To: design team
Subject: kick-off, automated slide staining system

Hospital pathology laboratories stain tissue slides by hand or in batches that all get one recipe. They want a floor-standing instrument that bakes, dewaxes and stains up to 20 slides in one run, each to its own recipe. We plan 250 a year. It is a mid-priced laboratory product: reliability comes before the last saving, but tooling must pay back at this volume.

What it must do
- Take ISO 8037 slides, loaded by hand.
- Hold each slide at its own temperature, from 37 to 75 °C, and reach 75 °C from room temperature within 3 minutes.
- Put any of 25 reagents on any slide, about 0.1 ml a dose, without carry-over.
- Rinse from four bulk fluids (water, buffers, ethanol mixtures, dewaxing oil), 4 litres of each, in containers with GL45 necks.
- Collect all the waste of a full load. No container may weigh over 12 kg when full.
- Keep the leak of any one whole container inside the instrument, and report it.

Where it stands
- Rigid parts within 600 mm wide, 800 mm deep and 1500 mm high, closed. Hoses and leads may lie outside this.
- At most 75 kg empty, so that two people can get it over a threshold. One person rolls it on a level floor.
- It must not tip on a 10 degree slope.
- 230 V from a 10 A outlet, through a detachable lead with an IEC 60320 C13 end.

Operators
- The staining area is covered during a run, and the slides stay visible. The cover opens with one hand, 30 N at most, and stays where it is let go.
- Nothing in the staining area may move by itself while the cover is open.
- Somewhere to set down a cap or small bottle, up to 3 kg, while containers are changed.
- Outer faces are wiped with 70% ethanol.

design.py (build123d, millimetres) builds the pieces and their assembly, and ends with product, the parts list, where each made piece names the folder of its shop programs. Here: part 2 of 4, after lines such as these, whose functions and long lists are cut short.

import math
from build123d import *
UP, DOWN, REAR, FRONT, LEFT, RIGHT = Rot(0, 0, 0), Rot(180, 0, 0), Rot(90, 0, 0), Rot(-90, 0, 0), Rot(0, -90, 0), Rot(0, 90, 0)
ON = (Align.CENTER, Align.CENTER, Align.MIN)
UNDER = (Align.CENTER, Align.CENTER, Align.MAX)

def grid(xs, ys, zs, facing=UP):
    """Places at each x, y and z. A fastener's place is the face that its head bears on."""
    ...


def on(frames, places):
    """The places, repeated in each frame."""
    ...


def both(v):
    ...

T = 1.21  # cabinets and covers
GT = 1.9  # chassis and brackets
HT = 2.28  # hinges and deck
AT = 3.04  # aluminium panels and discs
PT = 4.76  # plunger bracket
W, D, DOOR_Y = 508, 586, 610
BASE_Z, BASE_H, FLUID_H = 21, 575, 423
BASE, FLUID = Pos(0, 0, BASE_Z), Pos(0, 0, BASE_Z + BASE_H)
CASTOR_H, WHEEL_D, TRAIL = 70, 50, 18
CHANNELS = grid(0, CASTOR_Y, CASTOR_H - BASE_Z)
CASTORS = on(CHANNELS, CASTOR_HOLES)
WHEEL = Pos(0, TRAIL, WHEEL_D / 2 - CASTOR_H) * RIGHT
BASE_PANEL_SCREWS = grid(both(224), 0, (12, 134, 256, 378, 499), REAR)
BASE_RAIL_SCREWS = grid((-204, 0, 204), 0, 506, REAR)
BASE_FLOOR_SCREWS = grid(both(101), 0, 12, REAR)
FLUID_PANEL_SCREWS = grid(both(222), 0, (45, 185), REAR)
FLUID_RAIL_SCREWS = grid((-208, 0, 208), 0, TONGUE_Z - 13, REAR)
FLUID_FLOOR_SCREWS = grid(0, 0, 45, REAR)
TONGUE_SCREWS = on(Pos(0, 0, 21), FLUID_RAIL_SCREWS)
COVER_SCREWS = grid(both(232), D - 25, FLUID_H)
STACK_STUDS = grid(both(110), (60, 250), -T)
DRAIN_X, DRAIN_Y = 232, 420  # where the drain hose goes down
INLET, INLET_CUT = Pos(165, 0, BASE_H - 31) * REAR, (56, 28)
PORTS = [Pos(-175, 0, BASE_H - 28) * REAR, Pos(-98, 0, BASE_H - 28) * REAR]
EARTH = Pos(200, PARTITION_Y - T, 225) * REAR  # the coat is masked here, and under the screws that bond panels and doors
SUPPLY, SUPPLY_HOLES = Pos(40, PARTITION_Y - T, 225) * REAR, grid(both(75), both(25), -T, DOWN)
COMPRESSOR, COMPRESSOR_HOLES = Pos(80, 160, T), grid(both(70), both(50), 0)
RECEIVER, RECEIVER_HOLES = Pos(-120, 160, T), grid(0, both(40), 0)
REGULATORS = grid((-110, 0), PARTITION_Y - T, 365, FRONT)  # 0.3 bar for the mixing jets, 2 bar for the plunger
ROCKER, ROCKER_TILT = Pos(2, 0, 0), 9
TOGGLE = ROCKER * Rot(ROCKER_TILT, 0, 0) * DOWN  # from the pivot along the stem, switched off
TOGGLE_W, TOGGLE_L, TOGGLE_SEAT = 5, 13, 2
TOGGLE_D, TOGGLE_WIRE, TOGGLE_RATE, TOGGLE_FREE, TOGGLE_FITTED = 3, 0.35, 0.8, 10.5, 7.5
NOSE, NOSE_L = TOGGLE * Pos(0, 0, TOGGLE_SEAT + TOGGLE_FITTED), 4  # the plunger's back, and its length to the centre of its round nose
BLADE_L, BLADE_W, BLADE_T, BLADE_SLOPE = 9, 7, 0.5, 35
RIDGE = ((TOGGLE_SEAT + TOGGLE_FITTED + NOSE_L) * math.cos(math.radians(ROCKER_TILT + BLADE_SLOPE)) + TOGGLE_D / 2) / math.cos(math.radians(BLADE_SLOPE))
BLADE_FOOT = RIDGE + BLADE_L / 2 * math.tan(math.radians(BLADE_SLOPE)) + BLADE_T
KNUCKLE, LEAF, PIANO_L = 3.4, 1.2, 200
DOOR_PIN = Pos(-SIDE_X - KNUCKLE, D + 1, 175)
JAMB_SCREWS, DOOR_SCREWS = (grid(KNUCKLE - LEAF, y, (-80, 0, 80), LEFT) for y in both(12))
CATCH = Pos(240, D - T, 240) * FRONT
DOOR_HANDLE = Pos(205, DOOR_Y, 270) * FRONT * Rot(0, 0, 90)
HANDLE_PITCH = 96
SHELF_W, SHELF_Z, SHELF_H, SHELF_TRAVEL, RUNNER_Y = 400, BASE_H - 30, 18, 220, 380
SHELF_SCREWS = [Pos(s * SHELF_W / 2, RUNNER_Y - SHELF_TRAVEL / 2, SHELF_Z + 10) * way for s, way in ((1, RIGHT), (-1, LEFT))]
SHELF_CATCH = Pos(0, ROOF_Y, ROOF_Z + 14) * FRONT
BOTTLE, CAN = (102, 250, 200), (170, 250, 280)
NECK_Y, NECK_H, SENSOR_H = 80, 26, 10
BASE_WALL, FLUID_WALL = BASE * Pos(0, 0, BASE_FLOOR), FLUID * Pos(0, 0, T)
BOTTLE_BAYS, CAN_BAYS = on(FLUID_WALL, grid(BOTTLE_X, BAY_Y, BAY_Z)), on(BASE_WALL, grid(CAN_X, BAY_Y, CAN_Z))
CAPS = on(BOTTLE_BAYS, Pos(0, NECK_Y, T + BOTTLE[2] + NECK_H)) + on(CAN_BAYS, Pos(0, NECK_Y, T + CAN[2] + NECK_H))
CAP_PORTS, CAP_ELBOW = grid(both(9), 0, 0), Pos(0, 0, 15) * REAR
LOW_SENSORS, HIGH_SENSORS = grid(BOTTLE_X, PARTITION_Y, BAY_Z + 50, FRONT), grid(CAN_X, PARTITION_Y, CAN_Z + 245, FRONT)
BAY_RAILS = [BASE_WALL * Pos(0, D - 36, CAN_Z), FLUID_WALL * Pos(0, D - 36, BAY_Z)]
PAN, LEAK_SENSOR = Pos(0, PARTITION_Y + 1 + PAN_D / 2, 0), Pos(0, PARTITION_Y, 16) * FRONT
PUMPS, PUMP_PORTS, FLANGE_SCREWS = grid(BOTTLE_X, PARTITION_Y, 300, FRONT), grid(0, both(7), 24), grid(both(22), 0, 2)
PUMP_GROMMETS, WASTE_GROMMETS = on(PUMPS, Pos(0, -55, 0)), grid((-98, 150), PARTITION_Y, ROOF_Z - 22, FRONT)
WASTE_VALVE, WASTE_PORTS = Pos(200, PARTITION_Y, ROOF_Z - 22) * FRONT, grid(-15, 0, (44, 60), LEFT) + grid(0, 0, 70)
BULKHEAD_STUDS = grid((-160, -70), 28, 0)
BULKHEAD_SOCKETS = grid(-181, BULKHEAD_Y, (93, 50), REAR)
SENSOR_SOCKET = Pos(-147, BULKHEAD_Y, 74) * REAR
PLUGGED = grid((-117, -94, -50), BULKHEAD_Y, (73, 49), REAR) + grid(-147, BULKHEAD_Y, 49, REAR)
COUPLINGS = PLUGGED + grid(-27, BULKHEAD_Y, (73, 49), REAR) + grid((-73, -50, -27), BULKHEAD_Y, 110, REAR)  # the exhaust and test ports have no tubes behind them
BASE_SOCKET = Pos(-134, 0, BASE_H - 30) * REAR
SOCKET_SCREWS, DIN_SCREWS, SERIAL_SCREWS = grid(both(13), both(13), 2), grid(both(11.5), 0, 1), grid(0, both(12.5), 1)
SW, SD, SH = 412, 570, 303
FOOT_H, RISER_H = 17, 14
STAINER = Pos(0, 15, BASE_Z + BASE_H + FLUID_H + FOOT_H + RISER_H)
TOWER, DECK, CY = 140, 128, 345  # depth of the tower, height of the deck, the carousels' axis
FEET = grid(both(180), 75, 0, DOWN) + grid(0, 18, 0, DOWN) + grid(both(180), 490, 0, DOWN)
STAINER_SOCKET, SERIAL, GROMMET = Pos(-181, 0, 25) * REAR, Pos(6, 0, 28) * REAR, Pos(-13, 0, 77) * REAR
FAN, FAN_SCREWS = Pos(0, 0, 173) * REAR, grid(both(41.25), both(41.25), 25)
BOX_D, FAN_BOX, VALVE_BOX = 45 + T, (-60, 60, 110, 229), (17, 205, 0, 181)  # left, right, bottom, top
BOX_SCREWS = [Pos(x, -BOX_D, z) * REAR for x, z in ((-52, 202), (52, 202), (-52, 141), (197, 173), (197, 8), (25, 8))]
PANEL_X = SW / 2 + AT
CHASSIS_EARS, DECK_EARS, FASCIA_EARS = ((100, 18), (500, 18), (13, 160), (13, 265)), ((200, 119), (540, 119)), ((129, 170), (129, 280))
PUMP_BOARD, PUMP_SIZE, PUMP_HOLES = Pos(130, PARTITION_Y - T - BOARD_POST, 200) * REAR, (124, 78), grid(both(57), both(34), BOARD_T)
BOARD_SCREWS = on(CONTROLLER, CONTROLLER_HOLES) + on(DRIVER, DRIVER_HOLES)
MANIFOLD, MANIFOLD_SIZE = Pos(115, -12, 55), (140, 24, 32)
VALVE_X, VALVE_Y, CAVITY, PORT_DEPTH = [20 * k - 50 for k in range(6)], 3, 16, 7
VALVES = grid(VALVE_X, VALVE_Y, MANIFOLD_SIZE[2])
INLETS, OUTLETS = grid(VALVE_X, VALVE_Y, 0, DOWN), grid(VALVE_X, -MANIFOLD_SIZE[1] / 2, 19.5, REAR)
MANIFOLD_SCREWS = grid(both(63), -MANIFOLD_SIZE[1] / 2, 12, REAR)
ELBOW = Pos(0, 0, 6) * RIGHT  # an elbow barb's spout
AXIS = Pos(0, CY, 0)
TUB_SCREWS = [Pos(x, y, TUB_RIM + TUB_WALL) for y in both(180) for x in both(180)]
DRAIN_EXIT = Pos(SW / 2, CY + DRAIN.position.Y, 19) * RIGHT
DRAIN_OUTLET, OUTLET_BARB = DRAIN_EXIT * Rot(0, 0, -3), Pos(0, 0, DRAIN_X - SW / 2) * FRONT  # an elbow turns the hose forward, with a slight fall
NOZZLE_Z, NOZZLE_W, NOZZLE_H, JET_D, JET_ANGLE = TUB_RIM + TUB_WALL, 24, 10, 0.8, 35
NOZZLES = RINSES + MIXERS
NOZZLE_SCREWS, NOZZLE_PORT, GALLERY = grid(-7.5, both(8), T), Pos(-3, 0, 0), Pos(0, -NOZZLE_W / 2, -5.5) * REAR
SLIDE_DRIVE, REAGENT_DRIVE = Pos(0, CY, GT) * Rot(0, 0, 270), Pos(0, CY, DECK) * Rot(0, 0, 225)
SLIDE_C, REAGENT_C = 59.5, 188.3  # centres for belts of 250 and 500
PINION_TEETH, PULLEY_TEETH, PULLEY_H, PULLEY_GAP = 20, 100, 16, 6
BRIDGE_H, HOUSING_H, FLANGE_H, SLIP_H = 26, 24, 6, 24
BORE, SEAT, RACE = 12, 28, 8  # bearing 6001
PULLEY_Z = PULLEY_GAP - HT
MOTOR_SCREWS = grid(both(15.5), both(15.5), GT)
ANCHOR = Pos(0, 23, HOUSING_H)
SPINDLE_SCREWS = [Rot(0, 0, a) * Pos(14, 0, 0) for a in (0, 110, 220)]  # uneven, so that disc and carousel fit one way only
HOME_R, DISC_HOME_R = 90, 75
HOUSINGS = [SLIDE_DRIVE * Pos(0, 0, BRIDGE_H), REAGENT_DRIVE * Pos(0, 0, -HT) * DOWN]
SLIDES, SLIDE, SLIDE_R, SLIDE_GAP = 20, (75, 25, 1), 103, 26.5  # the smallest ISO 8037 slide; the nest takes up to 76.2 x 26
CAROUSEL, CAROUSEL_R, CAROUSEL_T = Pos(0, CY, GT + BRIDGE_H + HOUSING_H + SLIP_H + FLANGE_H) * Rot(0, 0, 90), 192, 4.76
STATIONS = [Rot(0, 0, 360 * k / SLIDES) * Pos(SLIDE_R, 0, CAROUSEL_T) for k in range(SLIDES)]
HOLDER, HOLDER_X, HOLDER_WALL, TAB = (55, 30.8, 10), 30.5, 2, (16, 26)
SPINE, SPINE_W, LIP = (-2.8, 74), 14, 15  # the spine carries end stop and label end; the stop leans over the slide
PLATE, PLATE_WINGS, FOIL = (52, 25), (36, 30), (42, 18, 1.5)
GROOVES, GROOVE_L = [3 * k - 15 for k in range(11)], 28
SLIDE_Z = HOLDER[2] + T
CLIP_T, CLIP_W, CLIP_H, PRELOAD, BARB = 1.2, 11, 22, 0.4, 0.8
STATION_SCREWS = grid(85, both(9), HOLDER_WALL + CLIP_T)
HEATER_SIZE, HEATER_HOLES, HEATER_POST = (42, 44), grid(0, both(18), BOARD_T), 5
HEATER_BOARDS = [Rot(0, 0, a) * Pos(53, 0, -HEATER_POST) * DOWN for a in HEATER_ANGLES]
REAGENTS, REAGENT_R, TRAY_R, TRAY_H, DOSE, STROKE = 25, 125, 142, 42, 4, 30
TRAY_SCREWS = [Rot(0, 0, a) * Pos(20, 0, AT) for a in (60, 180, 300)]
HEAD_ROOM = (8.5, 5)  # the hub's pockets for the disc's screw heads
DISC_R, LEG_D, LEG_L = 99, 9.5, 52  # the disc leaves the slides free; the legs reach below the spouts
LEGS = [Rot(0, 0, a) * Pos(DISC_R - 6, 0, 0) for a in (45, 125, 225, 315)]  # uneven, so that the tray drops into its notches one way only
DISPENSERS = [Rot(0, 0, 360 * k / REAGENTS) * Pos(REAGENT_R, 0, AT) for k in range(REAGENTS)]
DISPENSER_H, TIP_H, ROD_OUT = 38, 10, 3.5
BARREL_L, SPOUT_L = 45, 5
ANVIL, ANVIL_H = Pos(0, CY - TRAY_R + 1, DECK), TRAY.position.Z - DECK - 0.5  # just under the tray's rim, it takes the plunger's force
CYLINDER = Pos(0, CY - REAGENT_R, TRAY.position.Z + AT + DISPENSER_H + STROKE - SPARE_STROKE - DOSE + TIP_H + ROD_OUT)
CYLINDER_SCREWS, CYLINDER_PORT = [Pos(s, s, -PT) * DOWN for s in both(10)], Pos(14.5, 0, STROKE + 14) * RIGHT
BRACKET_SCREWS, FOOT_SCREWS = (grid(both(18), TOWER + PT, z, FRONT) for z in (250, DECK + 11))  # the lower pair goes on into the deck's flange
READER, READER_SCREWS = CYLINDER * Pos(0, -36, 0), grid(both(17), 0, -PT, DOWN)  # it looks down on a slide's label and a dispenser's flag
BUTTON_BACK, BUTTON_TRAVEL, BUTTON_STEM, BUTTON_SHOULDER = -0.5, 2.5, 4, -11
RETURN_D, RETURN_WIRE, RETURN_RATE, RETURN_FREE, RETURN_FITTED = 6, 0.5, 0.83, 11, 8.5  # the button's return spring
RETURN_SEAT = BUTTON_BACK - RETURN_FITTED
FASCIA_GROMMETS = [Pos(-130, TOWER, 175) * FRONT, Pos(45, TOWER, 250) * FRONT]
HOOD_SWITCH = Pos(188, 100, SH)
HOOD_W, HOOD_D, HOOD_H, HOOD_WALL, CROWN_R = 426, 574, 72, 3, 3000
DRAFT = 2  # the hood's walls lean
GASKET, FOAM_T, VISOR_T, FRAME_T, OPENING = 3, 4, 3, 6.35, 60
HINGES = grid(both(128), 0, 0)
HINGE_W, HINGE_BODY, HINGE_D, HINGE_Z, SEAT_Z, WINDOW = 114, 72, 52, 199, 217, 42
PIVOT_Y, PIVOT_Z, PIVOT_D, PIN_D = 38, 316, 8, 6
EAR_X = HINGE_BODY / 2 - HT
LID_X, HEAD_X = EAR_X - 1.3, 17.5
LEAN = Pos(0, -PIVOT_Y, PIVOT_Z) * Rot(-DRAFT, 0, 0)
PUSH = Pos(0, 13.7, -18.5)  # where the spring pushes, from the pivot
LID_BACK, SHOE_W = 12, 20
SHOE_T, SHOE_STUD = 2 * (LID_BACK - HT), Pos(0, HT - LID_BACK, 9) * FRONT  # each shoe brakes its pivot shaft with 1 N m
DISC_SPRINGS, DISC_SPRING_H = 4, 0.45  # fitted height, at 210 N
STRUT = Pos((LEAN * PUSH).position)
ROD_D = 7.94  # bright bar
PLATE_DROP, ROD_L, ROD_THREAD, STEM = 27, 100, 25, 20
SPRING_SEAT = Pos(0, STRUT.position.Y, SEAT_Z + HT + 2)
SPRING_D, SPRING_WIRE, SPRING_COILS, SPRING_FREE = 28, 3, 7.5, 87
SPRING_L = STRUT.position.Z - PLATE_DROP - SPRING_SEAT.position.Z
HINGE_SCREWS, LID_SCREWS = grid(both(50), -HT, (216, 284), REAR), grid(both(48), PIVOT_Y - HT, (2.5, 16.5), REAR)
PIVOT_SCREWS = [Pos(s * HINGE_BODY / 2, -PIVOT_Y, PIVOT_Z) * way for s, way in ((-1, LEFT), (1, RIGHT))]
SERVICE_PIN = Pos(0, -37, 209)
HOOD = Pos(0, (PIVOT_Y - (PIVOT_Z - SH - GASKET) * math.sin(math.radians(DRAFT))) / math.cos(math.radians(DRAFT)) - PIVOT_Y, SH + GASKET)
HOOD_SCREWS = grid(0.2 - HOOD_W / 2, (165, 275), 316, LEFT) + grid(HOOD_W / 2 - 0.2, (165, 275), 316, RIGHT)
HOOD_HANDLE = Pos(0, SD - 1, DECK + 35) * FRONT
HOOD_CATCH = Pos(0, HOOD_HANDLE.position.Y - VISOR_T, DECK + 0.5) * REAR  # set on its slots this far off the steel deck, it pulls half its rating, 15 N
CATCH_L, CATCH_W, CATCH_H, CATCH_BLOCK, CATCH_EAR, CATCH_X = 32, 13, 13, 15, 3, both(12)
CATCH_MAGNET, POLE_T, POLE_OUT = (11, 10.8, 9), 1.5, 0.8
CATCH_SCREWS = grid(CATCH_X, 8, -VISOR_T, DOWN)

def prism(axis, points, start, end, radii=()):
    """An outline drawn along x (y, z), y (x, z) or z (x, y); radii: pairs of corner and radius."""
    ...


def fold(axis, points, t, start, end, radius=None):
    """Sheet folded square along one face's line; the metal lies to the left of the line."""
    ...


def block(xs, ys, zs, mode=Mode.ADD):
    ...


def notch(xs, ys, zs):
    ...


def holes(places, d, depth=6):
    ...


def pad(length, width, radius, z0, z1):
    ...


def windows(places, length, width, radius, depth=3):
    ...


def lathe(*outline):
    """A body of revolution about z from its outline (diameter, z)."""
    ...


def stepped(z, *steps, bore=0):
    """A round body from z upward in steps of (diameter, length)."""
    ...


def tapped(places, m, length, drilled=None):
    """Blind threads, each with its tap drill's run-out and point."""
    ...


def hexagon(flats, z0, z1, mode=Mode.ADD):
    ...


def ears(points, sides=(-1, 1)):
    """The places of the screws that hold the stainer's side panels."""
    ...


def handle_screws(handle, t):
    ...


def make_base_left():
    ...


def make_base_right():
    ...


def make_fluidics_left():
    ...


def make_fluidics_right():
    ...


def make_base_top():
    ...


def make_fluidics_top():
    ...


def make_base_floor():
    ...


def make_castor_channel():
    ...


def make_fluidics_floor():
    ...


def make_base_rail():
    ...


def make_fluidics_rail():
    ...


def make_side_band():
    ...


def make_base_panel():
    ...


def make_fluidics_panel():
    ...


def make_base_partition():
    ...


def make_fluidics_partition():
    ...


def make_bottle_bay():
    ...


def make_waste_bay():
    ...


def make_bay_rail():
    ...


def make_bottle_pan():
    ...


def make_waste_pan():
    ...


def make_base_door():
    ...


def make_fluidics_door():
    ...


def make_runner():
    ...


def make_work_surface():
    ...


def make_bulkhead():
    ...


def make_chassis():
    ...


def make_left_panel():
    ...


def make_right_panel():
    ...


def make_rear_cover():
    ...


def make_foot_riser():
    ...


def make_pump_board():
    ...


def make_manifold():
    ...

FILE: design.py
def holder_hollow():
    """The rooms under heater and label, and the window through which the end stop's lip is moulded."""
    lip = [((z - SLIDE_Z - SLIDE[2]) * math.tan(math.radians(LIP)), z) for z in (HOLDER[2], SLIDE_Z + 2.5)]
    with BuildPart() as room:
        add(prism("y", [(SPINE[0] + HOLDER_WALL, 0), *lip, (2.2, lip[1][1]), (3, 0)], *both(5)))
        add(prism("x", [(-5, 0), (5, 0), (4.2, 15), (-4.2, 15)], *both(5)), mode=Mode.INTERSECT)
        with BuildSketch():
            with Locations((HOLDER_X, 0)):
                RectangleRounded(HOLDER[0] - 2 * HOLDER_WALL, HOLDER[1] - 2 * HOLDER_WALL, 1)
            with Locations((SPINE[1] - HOLDER_WALL - 7, 0)):
                RectangleRounded(14, SPINE_W - 2 * HOLDER_WALL, 1)
        extrude(amount=HOLDER[2] - HOLDER_WALL, taper=1)
        fillet(room.edges().filter_by_position(Axis.Z, HOLDER[2] - HOLDER_WALL - 0.01, HOLDER[2] - HOLDER_WALL + 0.01), 0.6)
        add(Pos(HOLDER_X, 0, 0) * pad(FOIL[0] + 2, FOIL[1] + 2, 1, 1, HOLDER[2]))
    return room.part


def make_slide_holder():
    top, side = HOLDER[2], SLIDE_GAP / 2
    with BuildPart() as piece:
        for x, length, width, radius in ((HOLDER_X, *HOLDER[:2], 3), (sum(SPINE) / 2, SPINE[1] - SPINE[0], SPINE_W, 2)):
            with BuildSketch(Pos(x, 0, 0)):
                RectangleRounded(length, width, radius)
            extrude(amount=top, taper=1)
        add(Pos(80.5, 0, 0) * pad(*TAB, 2, 0, HOLDER_WALL))
        with BuildSketch(Plane.XY.offset(top)):
            with Locations(grid((9.5, 51.5), both(side + 0.95), 0)):  # locators
                Rectangle(5, 1.9)
            with Locations((-0.9, 0)):  # end stop
                Rectangle(3.2, 8)
        extrude(amount=5.5, taper=1)
        add(prism("x", [(-side, SLIDE_Z + 1), (side, SLIDE_Z + 1), (side + 1.6, top + 5.6), (-side - 1.6, top + 5.6)], 5, 60), mode=Mode.SUBTRACT)  # lead-ins
        add(prism("y", [(1, SLIDE_Z + 2.1), (1, top + 5.6), (-2.2, top + 5.6)], *both(5)), mode=Mode.SUBTRACT)
        block((SPINE[1] - 1.7, SPINE[1] - 0.3), both(4), (top, SLIDE_Z))  # carries the label end
        add(holder_hollow(), mode=Mode.SUBTRACT)
        holes(STATION_SCREWS, 3.4)
    return piece.part


def clip_underside():
    """From the barb's tip down the face that presses the slide, up into the hairpin, and down to the foot. It is drawn unbent."""
    x, z = SLIDE[0] - PRELOAD, SLIDE_Z + SLIDE[2] - HOLDER_WALL
    return [(x - BARB, z + 1.15), (x + 0.2, z - 0.3), (x + 0.3, z - 2), (x + 1.3, z - 2), (x + 1.6, z + 3.7), (x + 3.9, CLIP_H - CLIP_T), (x + 5.3, CLIP_H - CLIP_T), (x + 6.4, 0)]


def make_slide_clip():  # a hairpin spring, whose inner leg is the lead-in
    under = clip_underside()
    x = under[-1][0]
    back = [(x + 4, 0), (x + 4, CLIP_T), (x + CLIP_T - 0.1, CLIP_T), (x, CLIP_H), (x - 3.4, CLIP_H)]
    with BuildPart() as piece:
        add(prism("y", under + back, *both(CLIP_W), [(p, 0.7) for p in (*under[5:7], back[2])] + [(p, 1.9) for p in back[3:]]))
        add(prism("x", [(-CLIP_W / 2, 0), (CLIP_W / 2, 0), (CLIP_W / 2 - 0.5, CLIP_H + 1), (0.5 - CLIP_W / 2, CLIP_H + 1)], x - 10, x + 5), mode=Mode.INTERSECT)
        add(Pos(x + 3.75, 0, 0) * pad(7.5, TAB[1], 2, 0, CLIP_T))
        holes(STATION_SCREWS, 3.4)
    return piece.part


def make_heater_plate():
    with BuildPart() as piece:
        with BuildSketch() as outline:
            Rectangle(*PLATE)
            Rectangle(*PLATE_WINGS)
            fillet(outline.vertices(), 1)
        extrude(amount=T)
        with Locations(grid(GROOVES, 0, T)):  # coined grooves reach past the slide's edges, and vent the bubbles there
            Box(0.8, GROOVE_L, 0.4, mode=Mode.SUBTRACT)
    return piece.part


def make_drive_disc():
    with BuildPart() as piece:
        Cylinder(DISC_R, AT, align=ON)
        holes(UP, BORE)
        holes(SPINDLE_SCREWS, 4.5)
        holes(Rot(0, 0, 135) * Pos(DISC_HOME_R, 0, 0), 11)
        windows(on(LEGS, Pos(5, 0, 0)), LEG_D + 11, LEG_D + 0.5, LEG_D, 6)
    return piece.part


def make_reagent_tray():
    with BuildPart() as piece:
        Cylinder(TRAY_R, AT, align=ON)
        holes(UP, 30.3)
        holes(TRAY_SCREWS + LEGS, 4.5)
        holes(DISPENSERS, 16)
        holes(PolarLocations(60, 6).locations, 40)
    return piece.part


def make_tray_hub():
    h = TRAY_H
    with BuildPart() as piece:
        add(lathe((0, 9), (BORE + 0.2, 9), (BORE + 0.2, 1), (BORE + 2.2, 0), (49, 0), (50, 0.5), (50, h - 0.5), (49, h), (30, h), (30, h + 38), (26, h + 40), (0, h + 40)))
        holes(SPINDLE_SCREWS, *HEAD_ROOM)
        tapped(on(Pos(0, 0, h - AT), TRAY_SCREWS), 4, 9)
    return piece.part


def make_tray_leg():
    with BuildPart() as piece:
        add(lathe((0, -LEG_L), (4, -LEG_L), (LEG_D, 6 - LEG_L), (LEG_D, -0.3), (LEG_D - 0.6, 0), (0, 0)))
        tapped(UP, 4, 9)
    return piece.part


def make_anvil():
    with BuildPart() as piece:
        add(lathe((0, 0), (12, 0), (12.7, 0.4), (12.7, ANVIL_H - 1), (10.7, ANVIL_H), (0, ANVIL_H)))
        tapped(DOWN, 4, 12)
    return piece.part


def make_plunger_bracket():
    y, z = CYLINDER.position.Y, CYLINDER.position.Z
    with BuildPart() as piece:
        fold("x", [(y + 20, z), (TOWER, z), (TOWER, DECK + 3)], PT, *both(28))
        holes(CYLINDER, 14)
        windows(READER, 20, 20, 3, 6)
        holes(on(READER, READER_SCREWS), 3.4)
        holes(on(CYLINDER, CYLINDER_SCREWS) + BRACKET_SCREWS + FOOT_SCREWS, 4.8)
    return piece.part


def make_plunger_tip():
    return lathe((0, -TIP_H), (10, -TIP_H), (12, 1 - TIP_H), (12, 0), (3, 0), (3, 1.5), (4, 1.5), (4, 6.5), (3, 7), (0, 7))


# Hood and hinges

def hood_form(inset=0, below=0):
    """The hood as a solid, less inset all round, and run on below its rim."""
    grow = below * math.tan(math.radians(DRAFT)) - inset
    with BuildPart() as form:
        with BuildSketch(Pos(0, HOOD_D / 2, -below)) as plan:
            Rectangle(HOOD_W + 2 * grow, HOOD_D + 2 * grow)
            fillet(plan.vertices().group_by(Axis.Y)[-1], 50 + grow)
            fillet(plan.vertices().group_by(Axis.Y)[0], 10 + grow)
        extrude(amount=HOOD_H + 8 + below, taper=DRAFT)
        with BuildSketch(Plane.XZ):
            with Locations((-240, HOOD_H - CROWN_R)):
                Circle(CROWN_R - inset)
        extrude(amount=2 * HOOD_D, both=True, mode=Mode.INTERSECT)
        fillet(form.faces().sort_by(Axis.Z)[-1].edges(), 6 - inset)
    return form.part


def make_hood():
    with BuildPart() as piece:
        add(hood_form())
        add(hood_form(HOOD_WALL, 1), mode=Mode.SUBTRACT)
        holes(on(HOOD.inverse(), on(on(HINGES, LEAN), LID_SCREWS) + HOOD_SCREWS), 6)
    return piece.part


def make_visor():
    half, front = SW / 2 + VISOR_T, HOOD_HANDLE.position.Y
    with BuildPart() as piece:
        fold("z", [(half, TOWER + 3), (half, front), (-half, front), (-half, TOWER + 3)], VISOR_T, DECK + GASKET, SH + 23, 44)
        holes(HOOD_SCREWS, 6, 8)
        holes(handle_screws(HOOD_HANDLE, VISOR_T), 5)
        holes(on(HOOD_CATCH, CATCH_SCREWS), 4)
    return piece.part


def make_hood_frame():
    half, y = SW / 2, PIVOT_Y + HOOD_WALL
    with BuildPart() as piece:
        fold("z", [(-half, 325), (-half, y), (half, y), (half, 325)], FRAME_T, -5.5, 24, 8)
        holes(on(HINGES, LID_SCREWS), 5, 15)
        holes(on(LEAN.inverse(), HOOD_SCREWS), 4, 15)
    return piece.part


def make_hood_gasket():  # the hood squeezes it by a quarter
    return pad(SW - 8, 16, 1, 0, FOAM_T)


def make_wall_bracket():
    half, back, edge = HINGE_W / 2, HT - HINGE_D, 2 * HT + 0.3 - HINGE_D
    with BuildPart() as piece:
        fold("z", [(half, 0), (EAR_X, 0), (EAR_X, back), (-EAR_X, back), (-EAR_X, 0), (-half, 0)], HT, HINGE_Z, PIVOT_Z + 21)
        notch(both(half), (-13, 0), (SH - 2, 400))
        notch(both(half), (-HINGE_D, edge), (266, 400))
        notch(both(half), (-HINGE_D, edge), (0, SEAT_Z + 3 * HT))
        fillet(piece.edges().filter_by(Axis.X).group_by(Axis.Z)[-1], 6)
        fillet([e for e in piece.edges().filter_by(Axis.Y) if abs(e.center().X) > half - 0.1], 3)
        fold("x", [(-HINGE_D, SEAT_Z + 15), (-HINGE_D, SEAT_Z), (-7, SEAT_Z)], HT, *both(EAR_X - HT - 0.3))  # carries the spring
        holes(SPRING_SEAT, 14.2)
        holes(HINGE_SCREWS + PIVOT_SCREWS, 5.5)
        holes(SERVICE_PIN * RIGHT, PIN_D + 0.3, half)
    return piece.part


def make_lid_bracket():
    half, x, back, top = HINGE_W / 2, LID_X - HT, -LID_BACK, 24
    toe, heel = ((Rot(DRAFT - OPENING, 0, 0) * Pos(0, PIVOT_Y, z)).position for z in (0, -24))  # the shoulder that meets the wall at full opening
    with BuildPart() as piece:
        fold("z", [(half, PIVOT_Y), (x, PIVOT_Y), (x, back + HT), (-x, back + HT), (-x, PIVOT_Y), (-half, PIVOT_Y)], HT, heel.Z, top)
        add(prism("x", [(heel.Y, heel.Z), (toe.Y, toe.Z), (33, -18), (33, -6.5), (40, -6.5), (40, heel.Z)], *both(half)), mode=Mode.SUBTRACT)
        fillet([e for e in piece.edges().filter_by(Axis.Y) if abs(e.center().X) > half - 0.1], 3)
        notch(both(half), (back, back + 2 * HT + 0.3), (top - 2 * HT - 1, top))
        fold("x", [(30, top), (back, top), (back, 10)], HT, *both(x - HT - 0.3))
        windows(Pos(0, back, -42) * REAR, WINDOW, 60, 3)
        holes(LID_SCREWS, 5.5)
        holes(RIGHT, PIVOT_D + 2, LID_X)
        holes(PUSH * RIGHT, PIN_D, LID_X)
    return piece.part


def make_hinge_guard():
    x, y, z = HINGE_BODY / 2 + 0.5 + T, -HINGE_D - 0.5 - T, HINGE_Z - 0.3 - T
    with BuildPart() as piece:
        fold("z", [(-x, -14), (-x, y), (x, y), (x, -14)], T, z + 2 * T, 278)
        fold("x", [(y, z + 10), (y, z), (-32, z)], T, *both(x - 2 * T))
        windows(Pos(0, y, 286) * REAR, WINDOW - 4, 40, 3)
        holes(SERVICE_PIN * RIGHT, PIN_D + 0.3, x)
    return piece.part


def make_pivot_shaft():
    d = ROD_D
    with BuildPart() as piece:
        add(lathe((0, -EAR_X), (d - 0.6, -EAR_X), (d, 0.3 - EAR_X), (d, EAR_X - 0.3), (d - 0.6, EAR_X), (0, EAR_X)))
        tapped([Pos(0, 0, EAR_X), Pos(0, 0, -EAR_X) * DOWN], 5, 10)
    return piece.part


def make_friction_shoe(bore=ROD_D):
    with BuildPart() as piece:
        with BuildSketch(Plane.YZ) as outline:
            with Locations((0, 3)):
                Rectangle(SHOE_T, 24)
            fillet(outline.vertices().group_by(Axis.Y)[0], 8)
            Circle(bore / 2, mode=Mode.SUBTRACT)
            Rectangle(1.5, 20, align=(Align.CENTER, Align.MIN), mode=Mode.SUBTRACT)
        extrude(amount=SHOE_W / 2, both=True)
        holes(SHOE_STUD, 5, SHOE_T)
    return piece.part


def make_push_head():
    with BuildPart() as piece:
        add(prism("y", [(-HEAD_X, 6), (-HEAD_X, -6), (-7, -6), (-7, -STEM), (7, -STEM), (7, -6), (HEAD_X, -6), (HEAD_X, 6)], *both(7), [((s, -6), 3.5) for s in both(7)]))  # round inside corners
        holes(RIGHT, PIN_D + 0.2, HEAD_X)
        tapped(Pos(0, 0, -STEM) * DOWN, 8, 10.5, 13)
    return piece.part


def make_spring_rod():
    return lathe((0, 0), (6.9, 0), (ROD_D, -0.5), (ROD_D, 0.5 - ROD_L), (6.9, -ROD_L), (0, -ROD_L))


def make_spring_plate():  # screwed along the rod, it sets the preload
    return lathe((8, -5), (20, -5), (21, -4.5), (21, 0), (32, 0), (32, 2.5), (31, 3), (8, 3))


def make_spring_seat():
    return stepped(-2 - HT, (14, HT), (30, 2), (20, 3), bore=9.5)


def make_hood_spring():  # the room that its coils take
    return stepped(0, (SPRING_D, SPRING_L), bore=SPRING_D - 2 * SPRING_WIRE)


# Bought parts

def button(m, length):  # ISO 7380
    with BuildPart() as piece:
        add(lathe((0, -length), (m, -length), (m, 0), (1.9 * m, 0), (1.9 * m, 0.1 * m), (1.55 * m, 0.35 * m), (0.9 * m, 0.55 * m), (0, 0.55 * m)))
        hexagon(m / 2 + 0.5, 0.2 * m, m, Mode.SUBTRACT)
    return piece.part


def cap_screw(m, length):  # ISO 4762
    with BuildPart() as piece:
        add(stepped(-length, (m, length), (1.5 * m + 1, m)))
        hexagon(m - 1, m / 2, m, Mode.SUBTRACT)
    return piece.part


def nut(m, flats, height):
    with BuildPart() as piece:
        hexagon(flats, 0, height)
        holes(UP, m, height)
    return piece.part


def standoff(length, stud=0):  # M4
    with BuildPart() as piece:
        hexagon(7, 0, length)
        holes(Pos(0, 0, length), 4, 10)
        Cylinder(2, stud, align=UNDER) if stud else holes(UP, 4, 10)
    return piece.part


def grommet(bore, hole, rim, t):
    return stepped(-t - 2, (rim, 2), (hole, t), (rim, 2), bore=bore)


def make_castor_fork():
    with BuildPart() as piece:
        add(stepped(-12, (40, 12), (10, 16)))
        add(prism("x", [(-16, -12), (TRAIL - 8, -52), (TRAIL + 8, -52), (TRAIL + 8, -18), (18, -12)], *both(13)))
        add(WHEEL * pad(10, 46, 3, 13, 19))  # brake lever
        notch(both(10.5), both(50), (-60, -18))
        add(WHEEL * stepped(-13, (6, 26)))
    return piece.part


def hinge_leaf(side):
    with BuildPart() as piece:
        block((KNUCKLE - LEAF, KNUCKLE), (side * 0.5, side * 20), both(PIANO_L / 2))
        Cylinder(KNUCKLE - 0.2, PIANO_L)
        holes(grid(0, 0, (-80, 0, 80) if side > 0 else both(40)), 2 * KNUCKLE + 0.4, 20.1)
        holes(UP, 3.1, PIANO_L) if side > 0 else Cylinder(1.5, PIANO_L)
        holes(DOOR_SCREWS if side > 0 else JAMB_SCREWS, 4.5)
    return piece.part


def make_handle():
    half = HANDLE_PITCH / 2
    with BuildPart() as piece:
        with BuildLine():
            FilletPolyline((-half, 0, 0), (-half, 0, 25), (half, 0, 25), (half, 0, 0), radius=12)
        with BuildSketch(Pos(-half, 0, 0)):
            Circle(5)
        sweep()
        holes(handle_screws(UP, 0), 4, 9)
    return piece.part


def container(size):
    with BuildPart() as piece:
        Box(*size, align=ON)
        fillet(piece.edges(), 14)
        add(offset(piece.part, -1.5, mode=Mode.PRIVATE), mode=Mode.SUBTRACT)
        add(Pos(0, NECK_Y, size[2]) * stepped(0, (45, NECK_H)))  # GL45
        holes(Pos(0, NECK_Y, size[2]), 30, NECK_H)
    return piece.part


def cap(ports):
    vent = Pos(0, 14, 0)
    with BuildPart() as piece:
        add(lathe((0, 0), (45, 0), (45, -20), (54, -20), (54, 5), (0, 5)))  # GL45
        add(vent * stepped(5, (12, 12)))
        with Locations(ports):
            Cylinder(4.5, 19, align=ON)
        with Locations(on(ports, CAP_ELBOW)):
            Cylinder(3.5, 18, align=ON)
            Cylinder(2.2, 18, align=ON, mode=Mode.SUBTRACT)
        holes(ports + [vent], 5, 18)
    return piece.part


def flanged(length, ports, motor=0):
    """A pump or valve on the partition; a motor reaches through to the dry side."""
    with BuildPart() as piece:
        add(pad(54, 32, 3, 0, 2))
        add(pad(30, 30, 3, 2, length))
        if motor:
            Cylinder(13.5, motor, align=UNDER)
        with Locations(ports):
            Cylinder(2 if motor else 4, 12, align=ON)
        holes(FLANGE_SCREWS, 4.5)
    return piece.part


def make_supply():
    with BuildPart() as piece:
        Box(215, 115, 30, align=ON)
        notch((92, 108), both(48), (16, 30))
        holes(SUPPLY_HOLES, 4, 7)
    return piece.part


def make_mains_inlet():  # IEC 60320 C14
    with BuildPart() as piece:
        add(pad(61, 33, 3, 0, 3))
        add(pad(INLET_CUT[0] - 0.3, INLET_CUT[1] - 0.3, 1, -26, 0))
        block(both(6), both(INLET_CUT[1] / 2 + 0.5), (-T - 2, -T))  # snaps
        add(prism("z", [(-26, -12), (-14, -12), (-9.5, -7), (-9.5, 7), (-14, 12), (-26, 12)], -14, 3), mode=Mode.SUBTRACT)
        with Locations((-20, -7, -14), (-20, 7, -14), (-16, 0, -14)):
            Box(4, 2, 13, align=ON)
        notch((-4.2, 8.2), both(10.5), (-6, 3))
        with Locations(ROCKER):  # the well's walls stop the stem both ways
            Box(BLADE_W, 2 * (TOGGLE * Pos(0, -TOGGLE_W / 2, TOGGLE_L)).position.Y, BLADE_FOOT, align=UNDER, mode=Mode.SUBTRACT)
        add(ROCKER * RIGHT * stepped(-7, (2, 14)))
        block((12, 27), both(12), (3, 4))  # fuse drawer
    return piece.part


def make_rocker():
    with BuildPart() as piece:
        add(prism("x", [(-9, -3), (9, -3), (9, 7), (0, 4.5), (-9, 4)], -4, 8))
        with Locations(TOGGLE):  # stem
            Box(TOGGLE_W, TOGGLE_W, TOGGLE_L, align=ON)
        add(TOGGLE * stepped(TOGGLE_SEAT, (TOGGLE_D + 0.1, TOGGLE_L)), mode=Mode.SUBTRACT)
        holes(RIGHT, 2.1, 10)
    return piece.part


def make_rocker_plunger():  # greased
    with BuildPart() as piece:
        Cylinder(TOGGLE_D / 2, NOSE_L, align=ON)
        with Locations((0, 0, NOSE_L)):
            Sphere(TOGGLE_D / 2)
    return piece.part


def make_contact_blade():
    top = [(-BLADE_L / 2, BLADE_T - BLADE_FOOT), (0, -RIDGE), (BLADE_L / 2, BLADE_T - BLADE_FOOT)]
    return prism("x", top + [(y, z - BLADE_T) for y, z in top[::-1]], *both(BLADE_W / 2))


def coil(d, wire, length):  # the room that a spring's coils take
    return stepped(0, (d, length), bore=d - 2 * wire)


def make_compressor():
    with BuildPart() as piece:
        add(pad(160, 120, 10, 6, 8))
        with Locations(COMPRESSOR_HOLES):
            Cylinder(9, 6, align=ON)
        block((10, 60), both(35), (8, 110))
        add(Pos(0, 0, 42) * RIGHT * stepped(-60, (62, 70)))
        holes(COMPRESSOR_HOLES, 4.5, 10)
    return piece.part


def make_receiver():
    with BuildPart() as piece:
        add(pad(60, 96, 5, 0, 2))
        block(both(25), both(15), (2, 12))
        add(Pos(0, 0, 32) * RIGHT * lathe((0, -95), (30, -95), (54, -82), (54, 82), (30, 95), (0, 95)))
        add(stepped(55, (24, 35)))  # pressure switch
        holes(RECEIVER_HOLES, 4.5)
    return piece.part


def make_regulator():
    with BuildPart() as piece:
        Box(40, 40, 40, align=UNDER)
        add(stepped(0, (20, 12), (17, 22)))
        add(Pos(0, 20, -20) * FRONT * stepped(0, (32, 55)))  # filter bowl and water trap
    return piece.part


def make_power_socket():
    with BuildPart() as piece:
        add(pad(33, 33, 3.5, 0, 2))
        add(stepped(-12, (22, 26)))
        holes(SOCKET_SCREWS, 3.4)
    return piece.part


def make_power_plug():
    with BuildPart() as piece:
        add(stepped(5, (29, 14), (24, 5), (26, 8), (19, 16)))
        holes(UP, 22, 14)
        add(pad(28, 12, 2, 38, 47))  # cable clamp
    return piece.part


def make_sensor_socket():
    with BuildPart() as piece:
        add(pad(30, 9, 4.5, 0, 1))
        add(stepped(-14, (14.6, 14), (17, 2)))
        holes(UP, 12, 8)
        holes(DIN_SCREWS, 3.4)
    return piece.part


def make_serial_socket():  # DE-9
    with BuildPart() as piece:
        add(pad(12.5, 31, 1, 0, 1))
        add(pad(10.6, 19, 1, -9, 0))
        shell = [(-4, -8.2), (4, -6.8), (4, 6.8), (-4, 8.2)]
        add(prism("z", shell, 1, 7, [(p, 2) for p in shell]))
        holes([Pos(1.4 if k % 2 else -1.4, 1.385 * k, 7) for k in range(-4, 5)], 1, 4)
        holes(SERIAL_SCREWS, 3.4)
    return piece.part


def make_jack_post():  # D-sub screw lock, 4-40 UNC
    with BuildPart() as piece:
        hexagon(4.75, 0, 5)
        Cylinder(1.5, 6, align=UNDER)
        holes(Pos(0, 0, 5), 2.8, 4)
    return piece.part


def make_coupling():
    with BuildPart() as piece:
        add(stepped(-20, (5, 10), (10, 10), (16, 14), bore=3.2))
        block(both(7), (-7, 11), (10, 11.5))  # thumb latch
        block(both(6), (10, 11), (3, 10))
        holes(Pos(0, 0, 14), 8, 10)
        holes(Pos(0, 0, 8), 8.8, 1)
    return piece.part


def make_barb():
    with BuildPart() as piece:
        add(stepped(-5, (5, 5), (3.8, 11)))
        hexagon(7, 0, 3)
        holes(UP, 2.4, 12)
    return piece.part


def make_elbow_barb():
    with BuildPart() as piece:
        add(stepped(-5, (5, 5), (6.5, 9)))
        hexagon(7, 0, 3.5)
        add(ELBOW * stepped(0, (3.8, 11)))
        add(ELBOW * stepped(0, (2.2, 11)), mode=Mode.SUBTRACT)
        holes(UP, 2.4, 7.5)
    return piece.part


def valve(vented=False):
    with BuildPart() as piece:
        add(stepped(-CAVITY, (6.5, CAVITY - 8), (10, 8), (16, 34)))
        holes(Pos(0, 0, -CAVITY), 3, 5)
        holes(Pos(0, 0, 3.5 - CAVITY) * REAR, 2.4, 4)
        if vented:
            holes(Pos(0, 4, 34), 2, 5)
    return piece.part


def make_tube_clamp():
    with BuildPart() as piece:
        add(stepped(-5, (4, 5), (7, 11)))
        add(Pos(0, 0, 20) * RIGHT * stepped(-4, (21, 8), bore=17))
    return piece.part


def make_drain_elbow():
    with BuildPart() as piece:
        add(stepped(-20, (18, 20)))
        add(Pos(0, 0, -13) * RIGHT * stepped(0, (10, 28)))
        holes(UP, 12, 9)
        holes(UP, 8, 17)
        holes(Pos(14, 0, -13) * RIGHT, 7, 14)
    return piece.part


def make_drain_outlet():  # its collar is a push fit in the drain grommet
    with BuildPart() as piece:
        add(stepped(-20, (10, 16), (11, 6), (14, 31)))
        add(OUTLET_BARB * stepped(0, (10, 30)))
        block((-14.5, -5), both(2.85), (2, 5))  # a lug reaches over the grommet's rim into the panel's notch, against turning
        block((-14.5, -11), both(2.85), (0.5, 3))
        holes(Pos(0, 0, 2), 7, 24)
        holes(OUTLET_BARB * Pos(0, 0, 16), 7, 16)
    return piece.part


def make_fan_frame():
    with BuildPart() as piece:
        add(pad(92, 92, 5, 0, 25))
        holes(UP, 88, 25)
        with PolarLocations(0, 2, 45, 180):
            with Locations((0, 0, 24)):
                Box(92, 4, 2)
        add(stepped(6, (3, 16), (34, 3)))
        holes(FAN_SCREWS, 4.5, 25)
    return piece.part


def make_fan_rotor():
    with BuildPart() as piece:
        add(stepped(3, (34, 18.8), bore=3.1))
        with Locations([Rot(0, 0, 360 * k / 7) * Pos(28.5, 0, 12) * Rot(40, 0, 0) for k in range(7)]):
            Box(27, 18, 1.2)
    return piece.part


def make_motor():  # NEMA 17
    with BuildPart() as piece:
        Box(42.3, 42.3, 34, align=UNDER)
        chamfer(piece.edges().filter_by(Axis.Z), 4.5)
        Cylinder(11, 2, align=ON)
        holes(UP, 5.1, 20)
        holes(MOTOR_SCREWS, 3, GT + 5)
    return piece.part


def tip_radius(teeth):  # GT2
    return teeth / math.pi - 0.254


def pulley(teeth, bore, hub, screw):  # teeth left off
    d = 2 * tip_radius(teeth)
    with BuildPart() as piece:
        add(stepped(0, (d + 4, 1), (d, 7), (d + 4, 1), (hub, PULLEY_H - 9), bore=bore))
        holes(Pos(hub / 2, 0, 12.5) * RIGHT, screw, hub / 2)
    return piece.part


def belt(centres):  # teeth left off
    lean = math.asin((tip_radius(PULLEY_TEETH) - tip_radius(PINION_TEETH)) / centres)
    with BuildPart() as piece:
        with BuildSketch(Plane.XY.offset(1.5)):
            for back, mode in ((0.65, Mode.ADD), (0, Mode.SUBTRACT)):
                large, small = tip_radius(PULLEY_TEETH) + back, tip_radius(PINION_TEETH) + back
                (ax, ay), (bx, by) = ((c + r * math.sin(lean), r * math.cos(lean)) for c, r in ((0, large), (centres, small)))
                with BuildLine():
                    ThreePointArc((ax, ay), (-large, 0), (ax, -ay))
                    Line((ax, -ay), (bx, -by))
                    ThreePointArc((bx, -by), (centres + small, 0), (bx, by))
                    Line((bx, by), (ax, ay))
                make_face(mode=mode)
        extrude(amount=6)
    return piece.part


def make_slip_ring_stator():
    with BuildPart() as piece:
        add(stepped(HOUSING_H + 1, (36, 20), bore=22.2))
        block(both(5), (16, 28), (HOUSING_H, HOUSING_H + 2))
        holes(ANCHOR, 4.5)
    return piece.part


def make_dispenser_barrel():
    rim = TRAY_R - REAGENT_R + 0.3
    with BuildPart() as piece:
        add(stepped(-BARREL_L - SPOUT_L, (6, SPOUT_L), (15.6, BARREL_L), (22, 4), bore=1.5))
        block((6, rim + 10), both(8), (2, 4))  # flag for the barcode
        block((rim, rim + 2), both(8), (-2, 2))  # keys it on the tray's rim
        holes(UP, 8.1, 20)
    return piece.part


def make_dispenser_vial():
    return stepped(-10, (8, 14 + DOSE), (24, DISPENSER_H - 4 - DOSE))


def make_dispenser():
    with BuildPart() as piece:
        add(make_dispenser_barrel())
        add(stepped(-20, (8.1, 24 + DOSE), (24, DISPENSER_H - 4 - DOSE)))
    return piece.part


def make_air_cylinder():
    with BuildPart() as piece:
        add(pad(29, 29, 2, 0, STROKE + 22))
        add(stepped(0, (8.1, 10), (16.1, STROKE + 5)), mode=Mode.SUBTRACT)
        holes(CYLINDER_SCREWS, 4, 14)
        holes(CYLINDER_PORT, 5, 8)
    return piece.part


def make_piston_rod():
    with BuildPart() as piece:
        add(stepped(-ROD_OUT, (8, ROD_OUT + 10 + STROKE), (16, 5)))
        holes(Pos(0, 0, -ROD_OUT), 4, 9)
    return piece.part


def make_barcode_reader():
    with BuildPart() as piece:
        add(pad(44, 36, 3, 0, 25))
        windows(UP, 18, 14, 2, 1)
        holes(READER_SCREWS, 3, 12)
    return piece.part


def make_button_body():  # its seal and contacts are left off
    floor = BUTTON_BACK - BUTTON_TRAVEL
    with BuildPart() as piece:
        add(lathe((0, -26), (16, -26), (16, 0), (18, 0), (18, 2), (12.1, 2), (12.1, floor), (0, floor)))
        holes(UP, RETURN_D + 0.5, -RETURN_SEAT)
        holes(UP, BUTTON_STEM + 0.1, -BUTTON_SHOULDER)
        with Locations((0, 0, BUTTON_SHOULDER)):
            Cylinder(BUTTON_STEM / 2 + 1.25, BUTTON_TRAVEL + 1.5, align=UNDER, mode=Mode.SUBTRACT)
    return piece.part


def make_index_button():  # the spring holds the stem's collar against the body's shoulder
    return stepped(BUTTON_SHOULDER - 1, (BUTTON_STEM + 2, 1), (BUTTON_STEM, BUTTON_BACK - BUTTON_SHOULDER), (12, 2.8))


def make_hood_catch():  # the housing; the poles end at y = 0
    middle = (CATCH_W + POLE_OUT) / 2
    with BuildPart() as piece:
        add(Pos(0, middle, 0) * pad(CATCH_L, CATCH_W - POLE_OUT, 3, 0, CATCH_EAR))
        block(both(CATCH_BLOCK / 2), (POLE_OUT, CATCH_W), (0, CATCH_H))
        fillet(piece.edges().filter_by(Axis.Y).group_by(Axis.Z)[-1], 1)
        windows(grid(CATCH_X, middle, 0), 3.5, 6, 1.75, CATCH_EAR)
        add(make_catch_magnet(), mode=Mode.SUBTRACT)  # the magnet is captive; its float is left off
    return piece.part


def make_catch_magnet():  # a ferrite that lies back between two steel poles
    length, depth, height = CATCH_MAGNET
    with BuildPart() as piece:
        with Locations((0, 0, CATCH_H / 2)):
            Box(length, depth, height, align=(Align.CENTER, Align.MIN, Align.CENTER))
            Box(length, 2, height - 2 * POLE_T, align=(Align.CENTER, Align.MIN, Align.CENTER), mode=Mode.SUBTRACT)
    return piece.part


if __name__ == "__main__":
    def placed(piece, places, frame=UP):
        return [place * piece for place in on(frame, places)]

    S, CABINETS = STAINER, [BASE, FLUID]
    m3x6, m3x8, m4x6, m4x8, m4x10, m4x30, barb, elbow = button(3, 6), button(3, 8), button(4, 6), button(4, 8), button(4, 10), button(4, 30), make_barb(), make_elbow_barb()
    hinges, carousel, stations = on(S, HINGES), S * CAROUSEL, on(S * CAROUSEL, STATIONS)
    lids, struts, pins = on(hinges, LEAN), on(hinges, STRUT), on(CABINETS, DOOR_PIN)
    service_pins = [hinges[0] * SERVICE_PIN * Rot(0, 0, 180), hinges[1] * SERVICE_PIN]
    sockets = [BASE * BASE_SOCKET, *on(FLUID, BULKHEAD_SOCKETS), S * STAINER_SOCKET]

    base_screws, fluidics_screws = BASE_PANEL_SCREWS + BASE_RAIL_SCREWS + BASE_FLOOR_SCREWS, FLUID_PANEL_SCREWS + FLUID_RAIL_SCREWS + FLUID_FLOOR_SCREWS + TONGUE_SCREWS
    side_screws = ears(CHASSIS_EARS + DECK_EARS + FASCIA_EARS)
    sensors = on(FLUID_WALL, LOW_SENSORS) + on(BASE_WALL, HIGH_SENSORS) + on([BASE_WALL, FLUID_WALL], LEAK_SENSOR)
    compressor_studs, receiver_studs = on(COMPRESSOR * Pos(0, 0, -T), COMPRESSOR_HOLES), on(RECEIVER * Pos(0, 0, -T), RECEIVER_HOLES)
    floor_nuts = on(BULKHEAD_STUDS, Pos(0, 0, T + GT)) + on(compressor_studs, Pos(0, 0, T + 8)) + on(receiver_studs, Pos(0, 0, T + 2)) + on(STACK_STUDS, Pos(0, 0, 2 * T))
    earths = [BASE_WALL * EARTH * Pos(0, 0, z) * Rot(0, 0, a) for z, a in ((0, 90), (5.1, 180), (6.1, 270))]  # the incoming earth lies lowest, under a nut of its own
    board_screws = on(S, BOARD_SCREWS) + on(FLUID_WALL * PUMP_BOARD, PUMP_HOLES)
    bearings = on(HOUSINGS, grid(0, 0, (0, HOUSING_H - RACE)))
    pulleys = on([SLIDE_DRIVE, REAGENT_DRIVE], Pos(0, 0, PULLEY_Z) * Rot(0, 0, 195))
    pinions = [SLIDE_DRIVE * Pos(SLIDE_C, 0, PULLEY_Z), REAGENT_DRIVE * Pos(REAGENT_C, 0, PULLEY_Z)]
    homes = [SLIDE_DRIVE * Pos(-HOME_R, 0, BRIDGE_H), REAGENT_DRIVE * Pos(-DISC_HOME_R, 0, 0)]
    sensor_nuts = [*homes, HOOD_SWITCH] + [p * Pos(0, 0, -t) * DOWN for p, t in zip([*homes, HOOD_SWITCH], (GT, HT, T))]
    nozzles, posts = on(S * AXIS * Pos(0, 0, NOZZLE_Z), NOZZLES), on(S * AXIS, TUB_SCREWS)
    nozzle_barbs, outlets = [Pos(p.position) * Rot(0, 0, 270) for p in on(nozzles, NOZZLE_PORT)], on(S * MANIFOLD, on(OUTLETS, Rot(0, 0, 140)))
    dish = carousel * Pos(0, 0, CAROUSEL_T + GASKET)
    shoe_studs, stack = on(lids, SHOE_STUD), [SHOE_T + 0.8 + DISC_SPRING_H * k for k in range(DISC_SPRINGS + 1)]
    disc_springs = [Pos(0, 0, z + DISC_SPRING_H / 2) * (DOWN if k % 2 else UP) for k, z in enumerate(stack[:-1])]
    catch_ears = on(S * HOOD_CATCH, on(CATCH_SCREWS, Pos(0, 0, -VISOR_T - CATCH_EAR) * DOWN))
    heater_screws = on(on(carousel, HEATER_BOARDS), HEATER_HOLES)
    grommets = [BASE * PORTS[1], *on(FLUID, grid(DRAIN_X, DRAIN_Y, (T, FLUID_H))), *on(S, FASCIA_GROMMETS), *on(BASE_WALL, WASTE_GROMMETS), *on(FLUID_WALL, PUMP_GROMMETS)]

    assembly = Compound(children=[
        BASE * make_base_floor(),  # Base floor-1
        *placed(make_castor_channel(), CHANNELS, BASE),  # Castor channel
        BASE * make_base_left(),  # Base left-1
        BASE * make_base_right(),  # Base right-1
        BASE * make_base_rail(),  # Base rail-1
        BASE_WALL * make_base_partition(),  # Base partition-1
        BASE * make_base_top(),  # Base top-1
        BASE * make_base_panel(),  # Base panel-1
        *placed(m4x6, base_screws, BASE),  # Base panel screw
        *placed(make_castor_fork(), CASTORS, BASE),  # Castor fork
        *placed(stepped(-10, (WHEEL_D, 20), bore=6.1), on(CASTORS, WHEEL), BASE),  # Castor wheel
        *placed(nut(10, 16, 8.4), on(CASTORS, Pos(0, 0, GT + T)), BASE),  # Castor nut
        *placed(make_runner(), [UP, Rot(0, 0, 180)], BASE * Pos(0, RUNNER_Y, SHELF_Z)),  # Runner
        BASE * make_work_surface(),  # Work surface-1
        *placed(cap_screw(4, 5), SHELF_SCREWS, BASE),  # Stop screw
        BASE_WALL * SUPPLY * make_supply(),  # Power supply-1
        *placed(m4x6, SUPPLY_HOLES, BASE_WALL * SUPPLY),  # Supply screw
        BASE_WALL * EARTH * Pos(0, 0, -T) * stepped(0, (4, 15)),  # Earth stud-1
        *placed(stepped(0, (8, 1), bore=4.3) + Pos(9, 0, 0) * pad(12, 4, 1, 0, 1), earths),  # Earth terminal
        *placed(stepped(0, (7.6, 0.9), bore=4.1), grid(0, 0, (1, 7.1)), BASE_WALL * EARTH),  # Lock washer
        *placed(nut(4, 7, 3.2), grid(0, 0, (1.9, 8)), BASE_WALL * EARTH),  # Earth nut
        BASE_WALL * WASTE_VALVE * flanged(70, WASTE_PORTS),  # Waste valve-1
        BASE * INLET * make_mains_inlet(),  # Mains inlet-1
        BASE * INLET * make_rocker(),  # Mains rocker-1
        BASE * INLET * TOGGLE * Pos(0, 0, TOGGLE_SEAT) * coil(TOGGLE_D, TOGGLE_WIRE, TOGGLE_FITTED),  # Rocker spring-1
        BASE * INLET * NOSE * make_rocker_plunger(),  # Rocker plunger-1
        BASE * INLET * ROCKER * make_contact_blade(),  # Contact blade-1
        FLUID * make_fluidics_floor(),  # Fluidics floor-1
        FLUID * make_fluidics_left(),  # Fluidics left-1
        FLUID * make_fluidics_right(),  # Fluidics right-1
        FLUID * make_fluidics_rail(),  # Fluidics rail-1
        FLUID_WALL * make_fluidics_partition(),  # Fluidics partition-1
        *placed(make_side_band(), [Rot(0, 0, 180), UP], FLUID * Pos(0, D / 2, 0)),  # Side band
        FLUID * make_fluidics_top(),  # Fluidics top-1
        FLUID * make_fluidics_panel(),  # Fluidics panel-1
        *placed(m4x6, fluidics_screws, FLUID),  # Fluidics panel screw
        *placed(m4x6, COVER_SCREWS, FLUID),  # Top screw
        *placed(make_bay_rail(), BAY_RAILS),  # Bay rail
        *placed(make_bottle_bay(), BOTTLE_BAYS),  # Bottle bay
        *placed(make_waste_bay(), CAN_BAYS),  # Waste bay
        FLUID_WALL * PAN * make_bottle_pan(),  # Bottle pan-1
        BASE_WALL * PAN * make_waste_pan(),  # Waste pan-1
        *placed(container(BOTTLE), Pos(0, 0, T), BOTTLE_BAYS),  # Bulk bottle
        *placed(container(CAN), Pos(0, 0, T), CAN_BAYS),  # Waste container
        *placed(cap([UP]), CAPS[:4]),  # Cap
        *placed(cap(CAP_PORTS), CAPS[4:]),  # Waste cap
        *placed(stepped(-8, (8, 8), (24, SENSOR_H)), sensors),  # Level sensor
        *placed(flanged(24, PUMP_PORTS, 45), PUMPS, FLUID_WALL),  # Liquid pump
        *placed(m4x6, FLANGE_SCREWS, [BASE_WALL * WASTE_VALVE, *on(FLUID_WALL, PUMPS)]),  # Flange screw
        FLUID_WALL * PUMP_BOARD * make_pump_board(),  # Pump board-1
        FLUID * COMPRESSOR * make_compressor(),  # Compressor-1
        FLUID * RECEIVER * make_receiver(),  # Air receiver-1
        *placed(make_regulator(), REGULATORS, FLUID_WALL),  # Regulator
        *placed(nut(20, 24, 5), on(REGULATORS, Pos(0, 0, T)), FLUID_WALL),  # Regulator nut
        *placed(stepped(0, (4, 15)), BULKHEAD_STUDS + compressor_studs + receiver_studs + STACK_STUDS, FLUID),  # Floor stud
        *placed(nut(4, 7, 3.2), floor_nuts, FLUID),  # Floor nut
        FLUID * make_bulkhead(),  # Bulkhead-1
        *placed(make_coupling(), COUPLINGS, FLUID),  # Coupling
        *placed(nut(10, 14, 3), on(COUPLINGS, Pos(0, 0, -GT) * DOWN), FLUID),  # Coupling nut
        *placed(stepped(4.2, (7.9, 3), (8.6, 1.6), (7.9, 5.2), (13, 10), (7, 8), bore=3.2), PLUGGED, FLUID),  # Tube plug
        FLUID * SENSOR_SOCKET * make_sensor_socket(),  # Sensor socket-1
        S * SERIAL * make_serial_socket(),  # Serial socket-1
        *placed(m3x6, DIN_SCREWS, FLUID * SENSOR_SOCKET),  # Port screw
        *placed(make_jack_post(), SERIAL_SCREWS, S * SERIAL),  # Jack post
        *placed(make_power_socket(), sockets),  # Power socket
        *placed(m3x6, SOCKET_SCREWS, sockets),  # Socket screw
        *placed(make_power_plug(), sockets),  # Power plug
        *placed(grommet(12, 16, 20, T), grommets),  # Grommet
        BASE * make_base_door(),  # Base door-1
        FLUID * make_fluidics_door(),  # Fluidics door-1
        *placed(hinge_leaf(-1), pins),  # Jamb leaf
        *placed(hinge_leaf(1), pins),  # Door leaf
        *placed(m4x6, JAMB_SCREWS, pins),  # Jamb screw
        *placed(m4x6, DOOR_SCREWS, pins),  # Door screw
        *placed(stepped(-6, (4, 6), (14, DOOR_Y - D)), on(CABINETS, CATCH) + [BASE_WALL * SHELF_CATCH]),  # Door magnet
        *placed(make_handle(), on(CABINETS, DOOR_HANDLE) + [S * HOOD_HANDLE]),  # Handle
        *placed(m4x8, on(CABINETS, handle_screws(DOOR_HANDLE, T)) + handle_screws(S * HOOD_HANDLE, VISOR_T)),  # Handle screw
        S * make_chassis(),  # Chassis-1
        *placed(make_foot_riser(), FEET, S),  # Foot riser
        *placed(stepped(-6, (5, RISER_H + 6), (17, FOOT_H)), FEET, S),  # Rubber foot
        S * Pos(AT / 2 - PANEL_X, 0, 0) * make_left_panel(),  # Left panel-1
        S * Pos(PANEL_X - AT / 2, 0, 0) * make_right_panel(),  # Right panel-1
        *placed(m4x8, side_screws, S),  # Side screw
        S * GROMMET * grommet(32, 38, 46, GT),  # Wall grommet-1
        S * DRAIN_EXIT * stepped(-GT - 2, (17.4, 2), (16, GT), (21, 2), bore=11),  # Drain grommet-1
        S * DRAIN_OUTLET * make_drain_outlet(),  # Drain outlet-1
        S * FAN * make_fan_frame(),  # Fan frame-1
        S * FAN * make_fan_rotor(),  # Fan rotor-1
        *placed(m4x30, FAN_SCREWS, S * FAN),  # Fan screw
        S * make_rear_cover(),  # Rear cover-1
        *placed(standoff(BOX_D - T, 5), on(BOX_SCREWS, Pos(0, 0, -BOX_D)), S),  # Cover post
        *placed(m4x8, BOX_SCREWS, S),  # Cover screw
        S * MANIFOLD * make_manifold(),  # Manifold-1
        *placed(m4x30, MANIFOLD_SCREWS, S * MANIFOLD),  # Manifold screw
        *placed(valve(), VALVES[:5], S * MANIFOLD),  # Solenoid valve
